**Hand-over note: left-cutting compound aviation snips**

I visited a distributor who supplies duct fitters and roofers. They want one-handed snips for sheet metal, of the compound aviation type, that follow straight lines and left-hand curves. Their fitters cut all day, often outdoors in the damp, with gloves on. Volume is 50,000 a year.

**Cutting**
- Mild steel sheet up to 1.2 mm and stainless up to 0.7 mm.
- At least 30 mm of cut per squeeze in the 1.2 mm sheet.
- Tips open at least 15 mm, to start over a folded edge.
- Cutting edges of at least 57 HRC.

**In the hand**
- No more than 270 N at the middle of the grips in the thickest sheet.
- No damage from a 300 N squeeze with sheet in the jaws.
- The tool opens by itself, and its return force never exceeds 10 N at the hand.
- Open, no more than 170 mm across the grips.
- Fully closed, the grips still stand at least 4 mm apart, so that they do not pinch.
- The hand must not slide forward toward the jaws.

**Carrying**
- Closed length up to 270 mm, to suit the customer's pouch. Mass up to 400 g.
- Locks shut for the pouch, and one gloved thumb works the lock.
- Hangs on a 5 mm peg in the van.

**Upkeep**
- The fitter must be able to take up wear between the blades with ordinary spanners.

**Our side**
We are a hand-tool forge. The volume pays for dedicated tooling, but assembly has time for only one adjustment on each tool. Everything else has to go together tight, with no fitting by feel.

# The design

## What the sheet asks of the hand

A shear cut needs about t²τ / (2 tan α). With 1.2 mm sheet, τ = 320 MPa and edges crossing at 10°, that is 1.44 × 320 / (2 × 0.176) = 1.3 kN. At 25 mm from the blade pivot it makes 33 N m. Where the sheet starts, 20 mm out, the edges cross at only about 8° and it again makes about 33 N m. I design for 52 N m, to allow for curling the waste aside, rubbing faces and worn edges. Stainless at 0.7 mm asks for less.

The strength case is 300 N at the hand.

## How long the short lever may be

Each handle turns on a common handle pivot and draws one blade's tang inward. The tang pins sit 52 mm from the blade bolt, and the hand acts 120 mm behind the handle pivot. The open choice is the arm from handle pivot to tang pin. All three options below give the same jaw opening.

| Arm | Handle swing | Highest hand force at 52 N m | Width over open grips | Verdict |
|---|---|---|---|---|
| 24 mm | 55° | lower | about 179 mm | too wide |
| **30.2 mm** | **39°** | **242 N** | **about 140 mm** | **chosen** |
| 40 mm | less | 329 N | less | too heavy to squeeze |

With the 30.2 mm arm, the jaws turn 0.49° per degree of handle when open and 0.56° when closed. The hand force is therefore 52,000 × 0.56 / 120 = 242 N at worst, before friction and the return spring's 7 N. The jaws swing 20.5° in all.

At 300 N, each tang pin carries 300 × 120 / 23.5 = 1.53 kN with the tool open. The blade bolt takes that plus the cutting force, which is highest where the sheet starts, 20 mm from the bolt: about 5.2 kN together.

## Getting two handles, two tangs and a spring onto one pivot

| Arrangement | Result |
|---|---|
| Narrow handle nested in a wide one | With 13 mm outside and 2 mm sheet, only about 4.8 mm is left inside the inner handle, too little for a coil of 2.5 turns in 2 mm wire. Needs two different pressings |
| Two equal handles on flat 7 mm blades | The handles sit 7 mm apart sideways and leave 2 mm between the inner ears |
| **Two equal handles, ears staggered 2.1 mm, tangs cranked** | **6.9 mm free for the coil, and one pressing serves both sides** |

The third needs each tang offset 2.45 mm from its boss toward the shear plane. A forging gives that; a flat blank does not.

## Edges that stay together out to the tips

The ground faces meet round the bolt. From 28 mm outward each jaw is ground with a slight set toward the other, about 0.11 mm together at the tips, which presses the edges together where they cross.

The edges are convex. Their crossing angle is about 10° at 25 mm from the bolt and about 23° at the tips. Past roughly 15°, some 35 mm out, friction alone may let the sheet slide forward, so the 75° wedge carries serrations at 0.8 mm pitch.

The one adjustment is the bolt. It screws into the far blade until the play is gone, and a thin locknut holds the setting. Its 8.45 mm shank runs 2.5 mm past the shear plane, which keeps the thread out of it. Shear there is 5,200 / 56 = 93 MPa.

## Joints that a tight nut must not pinch

The three linkage screws have 5.4 mm shoulders, and each M4 nut tightens against the shoulder through a washer. The tang screws' shoulders are 13.3 mm long through a handle 13 mm wide, so a tight nut leaves 0.3 mm of play. The pivot screw's 15.1 mm only equals the width over the staggered ears, so a handle pressed wide would be pinched: that shoulder must be lengthened too. The pins work in double shear at 1,530 / (2 × 22.9) = 33 MPa.

## Stops, return and lock

The front edge of each handle's back meets a milled step on its tang when open. When closed, each handle's inner edge meets a flat on the other handle's tang, just after the tips have crossed.

A torsion spring round the handle pivot presses a long leg inside each handle. Its rate is about 16 N mm per degree with the legs' bending included. With 15° of preload it gives 240 N mm open and 865 N mm closed, or 2 to 7 N at the hand.

A hook plate on the upper tang screw swings over a collar on the lower one. The spring pulls the collar into the hook with about 29 N. A wave washer's friction keeps the hook parked while cutting.

## Pieces, materials and processes

| Piece | Material | Process | What it asks of the shape |
|---|---|---|---|
| Two blades | 50CrMo4 | Drop forge, quench and temper, machine, induction harden jaws, grind | 5° draft, rounded edges, 0.8 mm stock on the working faces |
| Two handles | S355, cold-forming grade, 2 mm, zinc plated | Blank, press to a U, pierce in line | Inside bends of one thickness or more, nothing to trim afterwards |
| Latch | C45, 1.5 mm, zinc plated | Blank, bend, harden | Tab clear of the slot |
| Bolt | 23MnB4, zinc plated | Cold head, roll thread, harden, grind shank | Diameters that fall toward the tip |
| Three screws | 23MnB4, zinc plated | Cold head, roll thread, harden | The same |
| Spring | Spring steel wire, 2 mm | Bend, stress relieve, peen, phosphate | Coil clear of its sleeve when wound up |
| Two grips | Polypropylene | Injection mould with a long core | Tapered sockets; guard, horn and loop in the parting plane |
| Palm pad | TPE | Second shot on the upper grip | A bed 1.3 mm deep |

The handle tail is most stressed just behind the ears' taper, at 72 mm: 300 × 48 = 14,400 N mm on about 570 mm⁴, or 155 MPa against a yield of 355 MPa. The blade tang sees 1,530 × 28 / (13.8² × 7 / 6), about 200 MPa against a yield of 900 MPa, quenched and tempered.

Bought parts are the M8 × 1 locknut, three M4 nylon-insert nuts, three M4 washers, an M6 wave washer and the 10 mm sleeve inside the coil.

## Putting it together

1. Lay the near blade on the far blade, set the bolt and lock it.
2. Slide the lower handle over the far tang; fit the keeper screw, washer and nut.
3. Lay the spring and its sleeve between the ears.
4. Slide on the upper handle; fit the pivot screw, washer and nut.
5. Fit the wave washer, latch and latch screw, then its washer and nut.
6. Press both grips on.

## Check against the brief

| Target | Verdict |
|---|---|
| 1.2 mm mild, 0.7 mm stainless; left curves | To be tested |
| 30 mm per squeeze | To be tested: about 34 mm of edge, from 20 mm off the bolt to the tips, if the serrations hold the sheet |
| Tips open 15 mm | Met: about 18 mm |
| Edge 57 HRC | To be tested: 50CrMo4 hardens to 58 HRC or more, if the blades come through the quench uncracked |
| Hand force 270 N | To be tested: 242 + 7 = 249 N with the return spring, which leaves 21 N for friction, still to be worked out |
| 300 N squeeze | To be tested: the linkage has margin, the slim jaw tips need their bending worked out and a proof load |
| Cutting all day | Not shown: each squeeze bends the spring wire to 865 / 0.785 = 1,100 MPa, and its fatigue life must be worked out |
| Opens by itself, return force up to 10 N | Force met: 2 to 7 N. Opening against the blades' friction to be tested |
| Open width 170 mm | Met: about 140 mm, and an estimated 150 mm with all play taken up |
| Grips 4 mm apart when closed | To be tested: about 5 mm with the pins centred, less once their play is taken up; if that costs over 1 mm, the grips' inner faces must be set back |
| Hand kept from sliding forward | Met: thumb guard above, finger horn below, each at least 12 mm proud |
| Closed length 270 mm | Met: about 238 mm |
| Mass 400 g | Not yet shown: estimated at about 370 g, and the forging tolerance must fit in the other 30 g |
| Locks shut; gloved thumb works the lock | Lock met: the hook holds the handles 3.2° short of their closing stop. Thumb to be tested: the tab stands about 2.8 mm above the keeper's head |
| 5 mm peg | Met: 5.6 mm clear in the loop |
| Wear taken up with spanners | Met: 11 and 13 mm |
| One adjustment | Met by the bolt, once the pivot screw has its end play |
| Damp | To be tested: the blades are only oiled, and need a phosphate coat if they rust |
| 50,000 a year | Met in the choice of tooling; forging preform and heat treatment still to be tried |

The weak spots, all still open:
- **Edge steel.** 42CrMo4 is only sure of 53 HRC, four points short, and the brief leaves no room for that. Both blades are therefore of 50CrMo4, which induction hardens to 58 HRC or more but cracks more easily in the quench. Before release, trial blades must come out uncracked with at least 57 HRC at the edge.
- **Slack bolt.** If the user leaves the bolt loose, bending at its thread root rises to an estimated 300 MPa. Fatigue there must be worked out; if it fails, the shank must reach deeper into the far blade.
- **Spring legs.** They clear the tangs by only about half a millimetre, so the bends need checking in production. If their tolerance exceeds that gap, the tangs' rebates must be cut wider.

design.py (build123d, millimetres) builds the pieces and their assembly, and ends with product, the parts list, where each made piece names the folder of its shop programs. Its other words: bodies: what moves as one, the first standing still; joins: how the copies of a body hold; joints: a tree, each at 0 in the pose drawn; after: joints that move first; holds_by: the pair that keeps a setting, or hand, or load; stops: copies that meet at the end of a range; loops: pins that close a linkage; springs: their two ends; order: each copy with the way it comes from, and how far; show: about six seconds of the product at work; stands: false if it is held, hung or bolted down; in_place: wound, tied or threaded where it sits; yearly: how many are made in a year; spec: the ratings, loads, sizes and flows of such a product.

FILE: design.py
from bisect import bisect_left
from functools import cache
from itertools import accumulate, pairwise
from math import asin, atan2, degrees, dist, radians, sin, sqrt, tan

from build123d import *


# Linkage. The blades are drawn open about the bolt, the handles closed about their own pivot.
SWING, TANG_ARM, EAR_HOLE = 39, 52, Vector(28.5, 10)
EAR_OPEN = EAR_HOLE.rotate(Axis.Z, SWING / 2)
TANG_HOLE = Vector(sqrt(TANG_ARM**2 - EAR_OPEN.Y**2), EAR_OPEN.Y)
OPEN = Pos(TANG_HOLE - EAR_OPEN) * Rot(Z=SWING / 2)
JAW_SWING = 2 * degrees(asin(EAR_OPEN.Y / TANG_ARM) - asin(EAR_HOLE.Y / TANG_ARM))

# Handles: two alike, their ears staggered. Outlines are corners (x, y, radius).
SHEET, WIDTH, PIN_HOLE, BACK_START, TAIL_END = 2, 13, 5.6, 25, 154.5
STAGGER = (SHEET + 0.1) / 2
OUTER, INNER = WIDTH / 2 + STAGGER, WIDTH / 2 - STAGGER
# The channel's rows are (x, back, width, radius)
SPRING_SEAT = (110, 17.8, 10, 4.9)
CHANNEL = [(-10, 25, WIDTH, 4), (56, 19, WIDTH, 4), (72, 18.5, 10.8, 5.3), SPRING_SEAT, (130, 15.6, 9.6, 4.7), (TAIL_END + 3, 14.4, 9, 4.3)]
INNER_EDGE = [(TAIL_END, 9.8, 1), (130, 9.2, 40), (110, 8.5, 40), (72, 7, 40), (56, 4.1, 40), (-7, -7.7, 6)]  # closing stop, against the other handle's tang
SIDE = [*INNER_EDGE, (-7.5, 6, 8), (BACK_START, 18.5, 1), (BACK_START, 26, 0), (TAIL_END, 26, 0)]

# Blades. z = 0 is the ground face round the bolt
BOSS, TANG, PARTING, DRAFT, CORNER, BOLT_HOLE, TANG_BORE = 7, 7, 1.5, 5, 1, 8.5, 5.5
SET = [(28, 0), (43, 0.02), (60, 0.07)]  # (from the bolt, bow toward the other jaw): presses the edges together where they cross
NEAR_SEAT, FAR_SEAT = (11, BOSS + 0.3), (14, BOSS + 2)  # (diameter, z) of the milled seats for the bolt's head and its nut
STOCK, RUN_OUT, RELIEF, FACET_FOOT = 0.8, 16, 0.7, 2.5
STEP = [(OPEN * Pos(BACK_START + STOCK, y)).position for y in (16.5, 23)]
LOBE = [(47, 8.8, 7), (55.5, 15, 6), (56.5, 26.5, 6), (STEP[0].X, STEP[0].Y, 1.5)]
# A raised land on each side of the lobe is milled to fit the channel
LAND, LAND_WIDTH = [(31.5, 15, 1.5), (43, 9.2, 4), (50, 9.2, 3), (54, 17, 6), (53.5, 24, 4), (43, 23, 4)], WIDTH - 2 * SHEET - 0.2
# A rebate along the lobe lets the spring's legs pass
REBATE_CUTTER, REBATE_FLOOR = 10, INNER - SHEET
REBATE = [Vector(x, 13.2 - REBATE_CUTTER / 2) for x in (60, 27)]
# Two milled faces on each tang: its handle opens against the step, the other closes against the flat
CUTTER, FLAT = 4, TANG_HOLE.Y - 8.75
STOP_CUTS = [[(OPEN * Pos(BACK_START - 0.1 + CUTTER / 2, y)).position for y in (27, 19)], [Vector(x, FLAT - CUTTER / 2) for x in (37, 53)]]
ARCH = [(11.5, -8.5, 9), (12.5, 12, 9), (27, 13.5, 30), *LOBE, (STEP[1].X, STEP[1].Y, 2.5), (14, 26, 50), (-5, 12, 30)]
NEAR_JAW = [(-12.5, 2.5, 4), (-35, 6.5, 200), (-55, 7.5, 1.3), (-56, 4.5, 1.3), (-1.5, -13.5, 16)]
FAR_JAW = [(-12.5, -1.5, 6), (-32, -9.5, 60), (-50, -23.5, 1.3), (-48, -26, 1.3), (-24, -18.5, 150), (3, -12.5, 12)]
NEAR_RELIEF = [(-9, -1, 3), (-33, 2.5, 100), (-58, 4, 3), (-58, -18, 3), (-9, -18, 3)]
FAR_RELIEF = [(-2, -9.5, 3), (-16, -6.5, 18), (-33.5, -14, 70), (-60, -35.5, 2), (0, -35.5, 3)]
NEAR_FACET = [(-12.5, 2, 4), (-7.5, 12, 1), (-60, 12, 1), (-60, 6, 1), (-35, 5, 250)]
FAR_FACET = [(-12.5, -2, 4), (-9, 10, 1), (-60, -15, 1), (-51, -26, 1), (-31.5, -10, 60)]
PANEL, PANEL_DEPTH, PANEL_AT = 8, 0.4, (28.5, 21.5)
# Side profiles (along, z, radius), each after the direction that it runs in
CRANK = 28, [(-65, -STOCK, 0), (RUN_OUT - 3, -STOCK, 3), (RUN_OUT, 0.2, 3), (25, STAGGER - TANG / 2, 6), (65, STAGGER - TANG / 2, 0),
             (65, STAGGER + TANG / 2, 0), (25.5, STAGGER + TANG / 2, 6), (16.5, BOSS, 6), (5, BOSS, 0), (5, 12, 0), (-65, 12, 0)]
NEAR_TAPER = 188, [(-20, BOSS, 0), (9.5, BOSS, 6), (20, 8.5, 30), (60, 3, 0), (60, 14, 0), (-20, 14, 0)]
FAR_TAPER = 200, [(-20, BOSS, 0), (33, BOSS, 60), (62, 2, 0), (62, 14, 0), (-20, 14, 0)]
# Cutting edges (throat, run-out past the tip, radius): a serrated wedge of SLOPE + LEAN degrees
NEAR_EDGE = Vector(-14, 2.5), Vector(-58, 6.5), 250
FAR_EDGE = Vector(-14, -3), Vector(-51.5, -26), 75
SLOPE, LEAN, TOOTH_PITCH, TOOTH_FLANK = 55, 20, 0.8, 25

# Latch
LATCH, LATCH_HOLE, TAB_WIDTH, TAB_HEIGHT, TAB_RADIUS, TAB_CORNER = 1.5, 6.5, 8, 7.5, 2.3, 1  # the tab stands well above the keeper's head
TAB = Pos(25.2, 3.1) * Rot(Z=-28)
TAB_FOOT = [(TAB * Pos(X=side * TAB_WIDTH / 2)).position for side in (-1, 1)]
SLOT = [(15.5, -5.8, 0.8), (17.7, 2, 3.4), (25.9, 1.5, 3.3), (23.3, -6.5, 0.8)]
HOOK = [(TAB_FOOT[0].X, TAB_FOOT[0].Y, 0), (10.5, 1.5, 14), (-5.5, 8.4, 5.5), (-6, -7.5, 5.5), (9.5, -3.5, 14), *SLOT,
        (31, -4.6, 2), (32.5, -0.9, 1.5), (TAB_FOOT[1].X, TAB_FOOT[1].Y, 0)]

# Shoulder screws with a cross recess: handles and tangs turn on the plain pin, and an M4 nut is tightened against its end
PIN, THREAD, THREAD_PITCH, THREAD_LENGTH, WASHER = 5.4, 4, 0.7, 7, 0.8
HEAD, HEAD_RIM, HEAD_HEIGHT, DOME = 9.5, 0.8, 2.8, 6
CROSS, CROSS_WIDTH, CROSS_DEPTH, CONE, CONE_FLOOR = 4.4, 1, 2.2, 2.4, 1.6  # takes a PH2 driver (ISO 4757 H2)
COLLAR, WASHER_GAP = 6.3, 0.8  # for a DIN 137 M6 wave washer
END_PLAY = 0.3  # the tang screws' pins are longer than the handle is wide, so that a tight nut cannot pinch the tang
TANG_PIN = WIDTH + END_PLAY
LATCH_COLLAR = WASHER_GAP + LATCH - END_PLAY  # the wave washer lifts this screw by its play
KEEPER_COLLAR = WASHER_GAP + LATCH + 2 * STAGGER + 0.4

# Pivot bolt, M8 x 1: its ground shank passes the near blade and pilots in the far one, above the thread
BOLT, BOLT_PITCH, BOLT_SHANK, BOLT_LENGTH, PILOT = 8, 1, BOLT_HOLE - 0.05, 22, 2.5
BOLT_PLAIN = NEAR_SEAT[1] + PILOT
HEXAGON, BOLT_HEAD, DISH, DISH_DEPTH = 11, 3.5, 9, 0.4
HEX_CORNER, HEX_CHAMFER = 0.58, 0.06  # of the width across flats

# Torsion spring: the coil lies between the ears and a knee stands out of each handle
WIRE, COIL_RADIUS, COIL_PITCH, LEG, LEG_ANGLE, KNEE_RADIUS = 2, 7, 2.05, 32, 4, 7
COIL_PRELOAD, KNEE_PRELOAD = 9, 4  # degrees that the coil is left more open, and each knee bent further, than it sits, so that the bowed legs clear the tangs
COIL_TURNS = 2.5 - LEG_ANGLE / 180
COIL_HEIGHT = COIL_TURNS * COIL_PITCH
ANKLE, SEAT = (Vector(p).rotate(Axis.Z, SWING / 2) for p in ((43, 8), (SPRING_SEAT[0], SPRING_SEAT[1] - SHEET - WIRE / 2)))
SPRING_LEAN = degrees(asin((COIL_HEIGHT / 2 + STAGGER) / SEAT.Y))  # each tip lies in the middle of its staggered channel
SPACER, SPACER_BORE, SPACER_LENGTH = 10, 5.5, 6  # the coil's arbor

# Grips. Rows are (along, from, to, half width); those of guard and horn also droop round the sleeve.
D_SHAPE = [(0.007, 0.47), (0.025, 0.84), (0.1, 0.975), (0.3, 1), (0.58, 0.94), (0.82, 0.69), (0.95, 0.38)]
FLUTE = [(0.05, 0.945), (0.085, 0.975), (0.11, 0.975), (0.135, 0.95), (0.16, 0.985), (0.205, 0.997)]  # a fine groove along each side of the upper grip
FLUTED_SHAPE = [*D_SHAPE[:2], *FLUTE, *D_SHAPE[3:]]
FIN_SHAPE = [(0.01, 0.4), (0.04, 0.75), (0.16, 0.95), (0.5, 1), (0.84, 0.95), (0.96, 0.75), (0.99, 0.4)]
SLEEVE = [(50, 3, 20, 8), (70, 4.5, 21, 8), (90, 6.5, 22.5, 8.5), (110, 7, 21.5, 8.5)]
UPPER_SLEEVE = [*SLEEVE, (130, 5.5, 18.5, 8), (145, 6, 18, 7.5), (155, 8, 19, 6.5), (159.5, 10, 18, 4.5), (160.5, 13, 15.5, 1)]
LOWER_SLEEVE = [*SLEEVE, (130, 6.5, 19.5, 8), (145, 6, 18.5, 8), (155, 7, 19.5, 7), (159.5, 9, 18.5, 5), (161.5, 13, 15.5, 1)]
GUARD = [(9, 66, 84, 7, 0), (15, 66, 84, 8, 2), (21, 66, 77, 8.5, 3), (25, 66.5, 73, 9, 2), (31, 67, 71.5, 8.5, 1), (34, 67.5, 71.5, 6.5, 1), (34.5, 69, 70, 1, 0)]
HORN = [(9, 72, 93, 6.5, 0), (18, 72, 93, 7.5, 4), (22, 75, 90, 7.5, 6.5), (24, 78.5, 84.5, 7, 5), (30, 78.5, 83.5, 6, 2.5), (33.5, 79, 82.5, 4, 1), (34, 80.5, 81.5, 1, 0)]
HORN_CORE = [(78, 20.5, 1), (85.5, 20.5, 1), (81.5, 26.5, 0.7)]  # cored out from the far side
OUTWARD = Plane((0, 0, 0), x_dir=(1, 0, 0), z_dir=(0, 1, 0))
MOUTH = Plane(Pos(62.8, 2.6) * Rot(Z=18) * Plane.YZ.location)
RIM, RIM_HEIGHT, RIM_HALF = 3, 20, 9
LOOP, LOOP_EYE, LOOP_BORE, LOOP_THICK = [(132, 8, 0), (152, -3.5, 5.5), (157, 9, 0)], (149, 4.5), 7.5, 2.5
VENT, VENT_AT = 1.2, (153.5, 11)
DIMPLE, DIMPLE_AT = 4, (161.2, 17)  # in the end of the pad
PAD_EDGE = [(69.5, 37, 0), (71.5, 21.5, 14), (79, 14, 9), (106, 15, 150), (138, 12, 150), (156.5, 13.5, 4), (160, 5, 0), (165, 37, 0)]
PAD, SQUEEZE = 1.3, 0.1  # the soft skin, and the grips' interference a side
UPPER_SOCKET, LOWER_SOCKET = 155, 157  # where the blind sockets end

STANDING, HANGING = (Align.CENTER, Align.CENTER, Align.MIN), (Align.CENTER, Align.CENTER, Align.MAX)
FLIP = Rot(X=180)


def outline(corners, plane=Plane.XY):
    with BuildSketch(plane) as sketch:
        with BuildLine():
            FilletPolyline([c[:2] for c in corners], radius=[c[2] for c in corners], close=True)
        make_face()
    return sketch.sketch


def side_profile(angle, corners):
    return outline(corners, Plane.XZ.rotated((0, 0, angle)))


def drafted(corners, z, height, angle):
    with BuildPart() as block:
        extrude(outline(corners, Plane.XY.offset(z)), height)
        draft(block.faces() - block.faces().filter_by(Plane.XY), Plane.XY.offset(z), angle)
    return block.part


def forging(jaw, taper, relief, facet, seat):
    with BuildPart() as blade:
        add(drafted(ARCH + jaw, PARTING, 9, DRAFT))
        mirror(about=Plane.XY.offset(PARTING))
        extrude(side_profile(*CRANK), 70, both=True, mode=Mode.INTERSECT)
        extrude(side_profile(*taper), 40, both=True, mode=Mode.SUBTRACT)
        flanks = blade.faces().filter_by(lambda face: abs(face.normal_at().Z) < 0.2)
        rims = (blade.faces() - flanks).edges()
        fillet([edge for edge in flanks.edges() if edge in rims], CORNER)
        add(drafted(relief, -STOCK, STOCK + RELIEF, 45), mode=Mode.SUBTRACT)
        add(drafted(facet, FACET_FOOT, 7, -40), mode=Mode.SUBTRACT)
        for side in (1, -1):
            add(drafted(LAND, PARTING, STAGGER + side * (LAND_WIDTH / 2 + STOCK) - PARTING, side * DRAFT))
        with Locations((0, 0, seat[1] + STOCK)):
            Cone(seat[0] / 2 + 0.5, seat[0] / 2, 4, align=HANGING)
    return blade.part


def near_forging():
    return forging(NEAR_JAW, NEAR_TAPER, NEAR_RELIEF, NEAR_FACET, NEAR_SEAT)


def far_forging():
    with BuildPart() as blade:
        add(forging(FAR_JAW, FAR_TAPER, FAR_RELIEF, FAR_FACET, FAR_SEAT))
        with Locations((*PANEL_AT, STAGGER - TANG / 2)):
            Cone(PANEL / 2, PANEL / 2 - PANEL_DEPTH / 2, PANEL_DEPTH, align=STANDING, mode=Mode.SUBTRACT)
    return blade.part


def edge_plane(throat, tip, radius):
    return Plane((throat + tip) / 2, x_dir=tip - throat, z_dir=(0, 0, 1)).location * Rot(X=LEAN)


def serration(throat, tip, radius, back=0):
    """Crests and roots of the teeth in the edge's plane, so far behind the edge."""
    chord, half = (tip - throat).length, TOOTH_PITCH / 2
    centre, count, depth = Vector(0, sqrt(radius**2 - chord**2 / 4)), round(chord / TOOTH_PITCH), half * tan(radians(TOOTH_FLANK))
    return [centre - Vector(0, radius - back - k % 2 * depth).rotate(Axis.Z, degrees((k - count) * half / radius)) for k in range(2 * count + 1)]


def jaw_angle(throat, tip, radius):
    return degrees(atan2(tip.Y, tip.X))


def ground(forged, edge, seat, reamed):
    with BuildPart() as blade:
        add(forged)
        with BuildPart(mode=Mode.SUBTRACT):
            with BuildSketch(Plane.XZ.rotated((0, 0, jaw_angle(*edge)))):
                Polygon((-30, 0), (-30, -2), (SET[-1][0], -2), *((along, -bow) for along, bow in reversed(SET)), align=None)
            extrude(amount=40, both=True)
            split(bisect_by=Plane.YZ.rotated((0, 0, CRANK[0])).offset(RUN_OUT), keep=Keep.BOTTOM)
        for side in (1, -1):
            extrude(outline(LAND, Plane.XY.offset(STAGGER + side * LAND_WIDTH / 2)), 2 * STOCK, dir=(0, 0, side), mode=Mode.SUBTRACT)
        with Locations((0, 0, seat[1])):
            Cylinder(seat[0] / 2 + 1, 2 * STOCK, align=STANDING, mode=Mode.SUBTRACT)
        for back in (-0.5, 4):
            teeth = serration(*edge, back)
            way = (teeth[0] - teeth[1]).normalized()
            run_out = teeth[0] + way * (0.5 + back * sin(radians(TOOTH_FLANK)))
            with BuildSketch(edge_plane(*edge) * Pos(Z=back * tan(radians(SLOPE)))):
                Polygon(run_out + way.rotate(Axis.Z, 90) * 8, run_out, *teeth[1:], teeth[-1] - Vector(0, 8), align=None)
        loft(ruled=True, mode=Mode.SUBTRACT)
        with Locations(FLIP):
            CounterBoreHole(BOLT / 2, BOLT_HOLE / 2, reamed)
        with Locations(TANG_HOLE):
            Hole(TANG_BORE / 2)
        with BuildSketch():
            for start, end in STOP_CUTS:
                SlotCenterPoint((start + end) / 2, end, CUTTER)
        extrude(amount=TANG, both=True, mode=Mode.SUBTRACT)
        with BuildSketch(Plane.XY.offset(REBATE_FLOOR)):
            SlotCenterPoint((REBATE[0] + REBATE[1]) / 2, REBATE[1], REBATE_CUTTER)
        extrude(amount=-LAND_WIDTH, mode=Mode.SUBTRACT)
    return blade.part


def make_near_blade():
    return ground(near_forging(), NEAR_EDGE, NEAR_SEAT, NEAR_SEAT[1])


def make_far_blade():
    return ground(far_forging(), FAR_EDGE, FAR_SEAT, PILOT + BOLT_PITCH)  # reamed for the bolt's pilot, and tapped beyond it


def channel(inset):
    """The round-backed form of the handle, so far inside its outer face."""
    with BuildPart() as form:
        for x, back, width, radius in CHANNEL:
            with BuildSketch(Plane.YZ.offset(x)), Locations((back - inset - 25, 0)):
                RectangleRounded(50, width - 2 * inset, radius - inset)
        loft(ruled=True)
    return form.part


def make_handle():
    with BuildPart() as handle:
        add(channel(0))
        add(channel(SHEET), mode=Mode.SUBTRACT)
        extrude(outline(SIDE), WIDTH, both=True, mode=Mode.INTERSECT)
        with Locations((0, 0), EAR_HOLE):
            Hole(PIN_HOLE / 2)
    return handle.part


def make_latch():
    with BuildPart() as latch:
        extrude(outline(HOOK), LATCH)
        with BuildSketch(TAB * Plane.YZ.location * Pos(Y=LATCH + TAB_RADIUS)):
            Circle(LATCH + TAB_RADIUS)
            Circle(TAB_RADIUS, mode=Mode.SUBTRACT)
            Rectangle(5, 5, align=(Align.MIN, Align.MAX), mode=Mode.INTERSECT)
            with Locations((TAB_RADIUS, 0)):
                Rectangle(LATCH, TAB_HEIGHT - LATCH - TAB_RADIUS, align=Align.MIN)
        extrude(amount=TAB_WIDTH / 2, both=True)
        fillet(latch.edges().group_by(Axis.Z)[-1].sort_by(SortBy.LENGTH)[:2], TAB_CORNER)
        Hole(LATCH_HOLE / 2)
    return latch.part


def shank(diameter, plain, thread, pitch, length):
    """A plain length, a neck in which the rolled thread runs out, and the thread."""
    with BuildPart() as part:
        Cylinder(diameter / 2, plain, align=HANGING)
        Cylinder((thread - 0.65 * pitch) / 2, length, align=HANGING)
        with Locations((0, 0, -length)):
            Cylinder(thread / 2, length - plain - pitch, align=STANDING)
        chamfer(part.edges().sort_by(Axis.Z)[0], 0.5)
    return part.part


def screw(collar, plain):
    """z = 0 is the face toward the handle."""
    top, floor = collar + HEAD_HEIGHT, collar + HEAD_HEIGHT - CROSS_DEPTH
    with BuildPart() as part:
        with BuildSketch(Plane.XZ):
            with BuildLine():
                Polyline((CONE / 2, top), (CONE_FLOOR / 2, floor), (0, floor), (0, collar), (HEAD / 2, collar), (HEAD / 2, collar + HEAD_RIM))
                RadiusArc((CONE / 2, top), (HEAD / 2, collar + HEAD_RIM), DOME)
            make_face()
        revolve(axis=Axis.Z)
        if collar:
            Cylinder(COLLAR / 2, collar, align=STANDING)
        add(shank(PIN, plain, THREAD, THREAD_PITCH, plain + THREAD_LENGTH))
        with BuildSketch(Plane.XY.offset(top)):
            Rectangle(CROSS, CROSS_WIDTH)
            Rectangle(CROSS_WIDTH, CROSS)
        extrude(amount=-CROSS_DEPTH, mode=Mode.SUBTRACT)
    return part.part


def make_pivot_screw():
    return screw(0, 2 * OUTER)


def make_latch_screw():
    return screw(LATCH_COLLAR, TANG_PIN)


def make_keeper_screw():
    return screw(KEEPER_COLLAR, TANG_PIN)


def hexagon(flats, height):
    with BuildPart() as part:
        Cylinder(flats * HEX_CORNER, height, align=STANDING)
        chamfer(part.edges().filter_by(GeomType.CIRCLE), flats * HEX_CHAMFER)
        with BuildSketch():
            RegularPolygon(flats / 2, 6, major_radius=False)
        extrude(amount=height, mode=Mode.INTERSECT)
    return part.part


def make_bolt():
    with BuildPart() as bolt:
        add(hexagon(HEXAGON, BOLT_HEAD))
        with Locations((0, 0, BOLT_HEAD)):
            Hole(DISH / 2, DISH_DEPTH)
        add(shank(BOLT_SHANK, BOLT_PLAIN, BOLT, BOLT_PITCH, BOLT_LENGTH))
    return bolt.part


def make_nut():
    with BuildPart() as nut:  # ISO 10511 M4
        add(hexagon(7, 3.2))
        Cylinder(3.3, 5, align=STANDING)
        fillet(nut.edges().sort_by(Axis.Z)[-1], 0.5)
        Hole(THREAD / 2)
    return nut.part


def make_locknut():
    with BuildPart() as nut:  # ISO 4035 M8 x 1
        add(hexagon(13, 4))
        Hole(BOLT / 2)
    return nut.part


def make_washer():
    with BuildPart() as washer:  # ISO 7089 M4
        Cylinder(4.5, WASHER, align=STANDING)
        Hole(2.15)
    return washer.part


def make_wave_washer():
    with BuildPart() as washer:  # DIN 137 M6; its waves fill the gap under the latch
        Cylinder(6, 0.5, align=STANDING)
        Hole(3.2)
    return washer.part


def make_spacer():
    with BuildPart() as spacer:
        Cylinder(SPACER / 2, SPACER_LENGTH)
        Hole(SPACER_BORE / 2)
    return spacer.part


def spring_leg():
    """Root, knee, ankle and tip of the leg that lies in the upper handle."""
    root, knee = (Vector(x, COIL_RADIUS).rotate(Axis.Z, LEG_ANGLE) for x in (0, LEG))
    return [point - (0, 0, COIL_HEIGHT / 2) for point in (root, knee, ANKLE, SEAT)]


def make_spring():
    root, knee, *_ = spring_leg()
    coil = Helix(COIL_PITCH, COIL_HEIGHT, COIL_RADIUS, center=(0, 0, root.Z)).rotate(Axis.Z, 90 + LEG_ANGLE)
    path = FilletPolyline(*spring_leg(), radius=KNEE_RADIUS)
    with BuildSketch(Plane(root, z_dir=knee - root)) as wire:
        Circle(WIRE / 2)
    with BuildPart() as spring:
        sweep(wire.sketch, coil, is_frenet=True)
        leg = sweep(wire.sketch, path)
        add(leg.rotate(Axis.X, 180))
    return spring.part


def ring(plane, shape, start, end, half, droop=0):
    whole = [(0, 0), *shape, (1, 0), *((u, -v) for u, v in reversed(shape)), (0, 0)]
    points = [(start + u * (end - start), v * half, -droop * v * v) for u, v in whole]
    return plane * Wire(Edge.make_spline(points, [(0, points[1][1])] * 2, parameters=range(len(points)), scale=False))


def evened(rows, count):
    """Evenly spaced rows, with the corners between the given ones rounded off."""
    for _ in range(6):
        rows = [rows[0], *([p + t * (q - p) for p, q in zip(a, b)] for a, b in pairwise(rows) for t in (0.25, 0.75)), rows[-1]]
    run = [0, *accumulate(map(dist, rows, rows[1:]))]
    return [rows[bisect_left(run, run[-1] * (k / count))] for k in range(count + 1)]


def lofted(rows, plane, shape, count):
    return Solid.make_loft([ring(plane.offset(along), shape, *sizes) for along, *sizes in evened(rows, count)])

def sleeve(rows, shape, fin):
    """A solid grip with its rim and its thumb guard or finger horn."""
    with BuildPart() as grip:
        add(lofted(rows, Plane.YZ, shape, 32))
        split(bisect_by=MOUTH.offset(RIM / 2))
        add(lofted(fin, OUTWARD, FIN_SHAPE, 16))
        with BuildPart() as rim:
            extrude(Face(ring(MOUTH, D_SHAPE, 0, RIM_HEIGHT, RIM_HALF)), RIM, dir=MOUTH.z_dir)
            fillet(rim.edges().filter_by(GeomType.LINE, reverse=True), 0.6)
    return grip.part


@cache
def upper_sleeve():
    with BuildPart() as grip:
        add(sleeve(UPPER_SLEEVE, FLUTED_SHAPE, GUARD))
        with Locations(DIMPLE_AT):
            Sphere(DIMPLE / 2, mode=Mode.SUBTRACT)
    return grip.part


def lower_sleeve():
    with BuildPart() as grip:
        extrude(outline(LOOP), LOOP_THICK / 2, both=True)
        with Locations(LOOP_EYE):
            Hole(LOOP_BORE / 2)
        add(sleeve(LOWER_SLEEVE, D_SHAPE, HORN))
        add(drafted(HORN_CORE, -3, 12, -1), mode=Mode.SUBTRACT)
        with Locations(VENT_AT):  # left by the pins that steady the long core
            Hole(VENT / 2)
    return grip.part


def socket(end):
    with BuildPart() as room:
        add(channel(SQUEEZE))
        corners = [(end, 30, 0), (end, *INNER_EDGE[0][1:]), *INNER_EDGE[1:], (-7, 30, 0)]
        extrude(Pos(Y=SQUEEZE) * outline(corners), WIDTH, both=True, mode=Mode.INTERSECT)
    return room.part


@cache
def pad_room():
    """What the elastomer takes of the upper grip: a cushion under the palm and behind the guard."""
    core = [(x - PAD, flat, back - PAD, half * (1 - PAD / SLEEVE[0][3])) for x, flat, back, half in UPPER_SLEEVE]
    with BuildPart() as room:
        add(drafted(PAD_EDGE, 0, 12, -1))
        mirror(about=Plane.XY)
        add(lofted(core, Plane.YZ, D_SHAPE, 32), mode=Mode.SUBTRACT)
    return room.part


def first_shot():
    with BuildPart() as grip:
        add(upper_sleeve())
        add(pad_room(), mode=Mode.SUBTRACT)
    return grip.part


def hollowed(solid, end):
    with BuildPart() as grip:
        add(solid)
        add(socket(end), mode=Mode.SUBTRACT)
    return grip.part


def make_upper_grip():
    return hollowed(first_shot(), UPPER_SOCKET)


def make_palm_pad():
    with BuildPart() as pad:
        add(upper_sleeve())
        add(pad_room(), mode=Mode.INTERSECT)
    return pad.part


def make_lower_grip():
    return hollowed(lower_sleeve(), LOWER_SOCKET)


NEAR = Pos(Z=OUTER + END_PLAY + THREAD_LENGTH)
FAR = NEAR * FLIP
UPPER = NEAR * OPEN * Pos(Z=STAGGER)
LOWER = FAR * OPEN * Pos(Z=STAGGER)
PIVOT, LATCH_PIN, KEEPER = (NEAR * Pos(p) for p in (OPEN.position, TANG_HOLE, (TANG_HOLE.X, -TANG_HOLE.Y)))
SPRING, SPRING_TIP = PIVOT * Rot(X=SPRING_LEAN), Pos(spring_leg()[-1])

if __name__ == "__main__":
    handle, washer, nut, turned = make_handle(), make_washer(), make_nut(), Rot(Z=-28)
    shoulders = [at * Pos(Z=-z) * FLIP for at, z in ((PIVOT, OUTER), (LATCH_PIN, INNER), (KEEPER, OUTER + END_PLAY))]
    assembly = Compound(children=[
        NEAR * make_near_blade(),  # Near blade-1
        FAR * make_far_blade(),  # Far blade-1
        NEAR * Pos(Z=NEAR_SEAT[1]) * Rot(Z=30) * make_bolt(),  # Bolt-1
        FAR * Pos(Z=FAR_SEAT[1]) * make_locknut(),  # Locknut-1
        UPPER * handle,  # Handle-1
        LOWER * handle,  # Handle-2
        SPRING * make_spring(),  # Spring-1
        PIVOT * make_spacer(),  # Spacer-1
        PIVOT * Pos(Z=OUTER) * turned * make_pivot_screw(),  # Pivot screw-1
        LATCH_PIN * Pos(Z=OUTER + END_PLAY) * turned * make_latch_screw(),  # Latch screw-1
        KEEPER * Pos(Z=INNER) * turned * make_keeper_screw(),  # Keeper screw-1
        *[at * washer for at in shoulders],  # Washer
        *[at * Pos(Z=WASHER) * nut for at in shoulders],  # Nut
        LATCH_PIN * Pos(Z=OUTER) * make_wave_washer(),  # Wave washer-1
        UPPER * Pos(EAR_HOLE) * Pos(Z=WIDTH / 2 + WASHER_GAP) * make_latch(),  # Latch-1
        UPPER * make_upper_grip(),  # Upper grip-1
        UPPER * make_palm_pad(),  # Palm pad-1
        LOWER * make_lower_grip(),  # Lower grip-1
    ])


def bolt_thread(start, end, male=True):
    return [{"male": male, "d": BOLT, "pitch": BOLT_PITCH, "from": [0, 0, start], "to": [0, 0, end]}]


def made(folder, material, finish, **more):
    return {"folder": folder, "material": material, "finish": finish, **more}


def put(copy, way, travel):
    return {"put": [copy], "from": way, "travel": travel}


UP, DOWN = [0, 0, 1], [0, 0, -1]
BLADE_STEEL, SCREW_STEEL, BLACK = "alloy steel 50CrMo4", "bolt steel 23MnB4", "#38383a plastic"
UNHOOK, HOOKED, LATCH_SWING = 37.5, 35.8, 87
product = {
    "name": "Compound aviation snips, left-cutting",
    "yearly": 50000,
    "stands": False,
    "pieces": {
        "Near blade": made("near_blade", BLADE_STEEL, "steel"),
        "Far blade": made("far_blade", BLADE_STEEL, "steel", threads=bolt_thread(PILOT + BOLT_PITCH, FAR_SEAT[1], male=False)),
        "Handle": made("handle", "structural steel S355", "zinc steel"),  # the strip is the cold-forming grade S355MC, which takes the channel's bends
        "Latch": made("latch", "steel C45", "zinc steel"),
        "Bolt": made("bolt", SCREW_STEEL, "zinc steel", threads=bolt_thread(-BOLT_PLAIN - BOLT_PITCH, -BOLT_LENGTH)),
        "Pivot screw": made("pivot_screw", SCREW_STEEL, "zinc steel"),
        "Latch screw": made("latch_screw", SCREW_STEEL, "zinc steel"),
        "Keeper screw": made("keeper_screw", SCREW_STEEL, "zinc steel"),
        "Spring": made("spring", "spring steel", "blackened steel", flexible=True),
        "Upper grip": made("upper_grip", "PP", BLACK),
        "Palm pad": made("palm_pad", "TPE", "#e0603c plastic"),
        "Lower grip": made("lower_grip", "PP", BLACK),
        "Locknut": {"bought": "ISO4035 M8x1"},  # jams the bolt once that has taken up all play, and clamps the blades with about 100 N
        "Nut": {"bought": "ISO10511 M4"},
        "Washer": {"bought": "ISO7089 M4"},
        "Wave washer": {"bought": "DIN137 M6"},
        "Spacer": {"bought": "spacer sleeve 10 x 5.5 x 6", "finish": "zinc steel", "material": "steel", "grams": 3},
    },
    "bodies": {  # the three screws and the spacer are free to turn in their holes
        "lower handle": ["Handle-2", "Lower grip-1", "Keeper screw-1", "Washer-3", "Nut-3", "Pivot screw-1", "Washer-1", "Nut-1", "Spacer-1", "Spring-1"],
        "upper handle": ["Handle-1", "Upper grip-1", "Palm pad-1", "Latch screw-1", "Washer-2", "Nut-2", "Wave washer-1"],
        "far blade": ["Far blade-1", "Bolt-1", "Locknut-1"],
        "near blade": ["Near blade-1"],
        "latch": ["Latch-1"],
    },
    "joins": [["Upper grip-1", "Handle-1", "press"], ["Lower grip-1", "Handle-2", "press"], ["Palm pad-1", "Upper grip-1", "overmould"]],
    "joints": [
        {"name": "squeeze", "type": "hinge", "on": "lower handle", "moves": "upper handle", "at": PIVOT.position, "axis": DOWN, "range": [0, SWING]},
        {"name": "tang", "type": "hinge", "on": "lower handle", "moves": "far blade", "at": KEEPER.position, "axis": DOWN, "range": [0, (SWING - JAW_SWING) / 2]},
        {"name": "jaws", "type": "hinge", "on": "far blade", "moves": "near blade", "at": NEAR.position, "axis": DOWN, "range": [0, JAW_SWING]},
        {"name": "latch", "type": "hinge", "on": "upper handle", "moves": "latch", "at": LATCH_PIN.position, "axis": DOWN, "range": [0, LATCH_SWING],
         "after": {"squeeze": UNHOOK}, "holds_by": ["Wave washer-1", "Latch-1"]},
    ],
    "loops": [{"between": ["near blade", "upper handle"], "at": LATCH_PIN.position, "axis": UP}],
    "stops": [
        {"joint": "squeeze", "at": 0, "between": ["Handle-1", "Near blade-1"]},
        {"joint": "squeeze", "at": SWING, "between": ["Handle-1", "Far blade-1"]},
        {"joint": "latch", "at": 0, "between": ["Latch-1", "Upper grip-1"]},
        {"joint": "latch", "at": LATCH_SWING, "between": ["Latch-1", "Keeper screw-1"]},
    ],
    "springs": [{"copy": "Spring-1", "from": ["lower handle", (SPRING * FLIP * SPRING_TIP).position], "to": ["upper handle", (SPRING * SPRING_TIP).position]}],
    "order": [
        {"put": ["Far blade-1"]}, put("Near blade-1", UP, 15), put("Bolt-1", UP, 25), put("Locknut-1", DOWN, 12),
        put("Handle-2", [1, -1, 0], 60), put("Keeper screw-1", UP, 22), put("Washer-3", DOWN, 12), put("Nut-3", DOWN, 12),
        {"group": "coil", "steps": [{"put": ["Spring-1"]}, put("Spacer-1", UP, 8)]}, put("@coil", [1, 0, 0], 70),
        put("Handle-1", [1, 1, 0], 60), put("Pivot screw-1", UP, 24), put("Washer-1", DOWN, 12), put("Nut-1", DOWN, 12),
        put("Wave washer-1", UP, 10), put("Latch-1", UP, 10), put("Latch screw-1", UP, 28), put("Washer-2", DOWN, 12), put("Nut-2", DOWN, 12),
        put("Lower grip-1", LOWER.x_axis.direction, 105),
        # The pad is injected over the upper grip as a second shot
        {"group": "grip", "steps": [{"put": ["Upper grip-1"]}, {"put": ["Palm pad-1"], "in_place": "poured"}]}, put("@grip", UPPER.x_axis.direction, 105),
    ],
    "spec": {"grams": 370, "loads": [{"joint": "squeeze", "newtons": 300}],
             "work": [{"drive": "squeeze", "by": "hand", "out": "jaws", "travel": 20, "newtons": 52000}]},  # N mm, for 1.2 mm mild steel at the throat
    "show": [{"move": move, "seconds": seconds} for move, seconds in (
        ({"squeeze": SWING}, 1), ({"squeeze": 0}, 0.7), ({"squeeze": UNHOOK}, 1), ({"latch": LATCH_SWING}, 0.8),
        ({"squeeze": HOOKED}, 0.6), ({"squeeze": UNHOOK}, 0.4), ({"latch": 0}, 0.8), ({"squeeze": 0}, 0.7))],
}
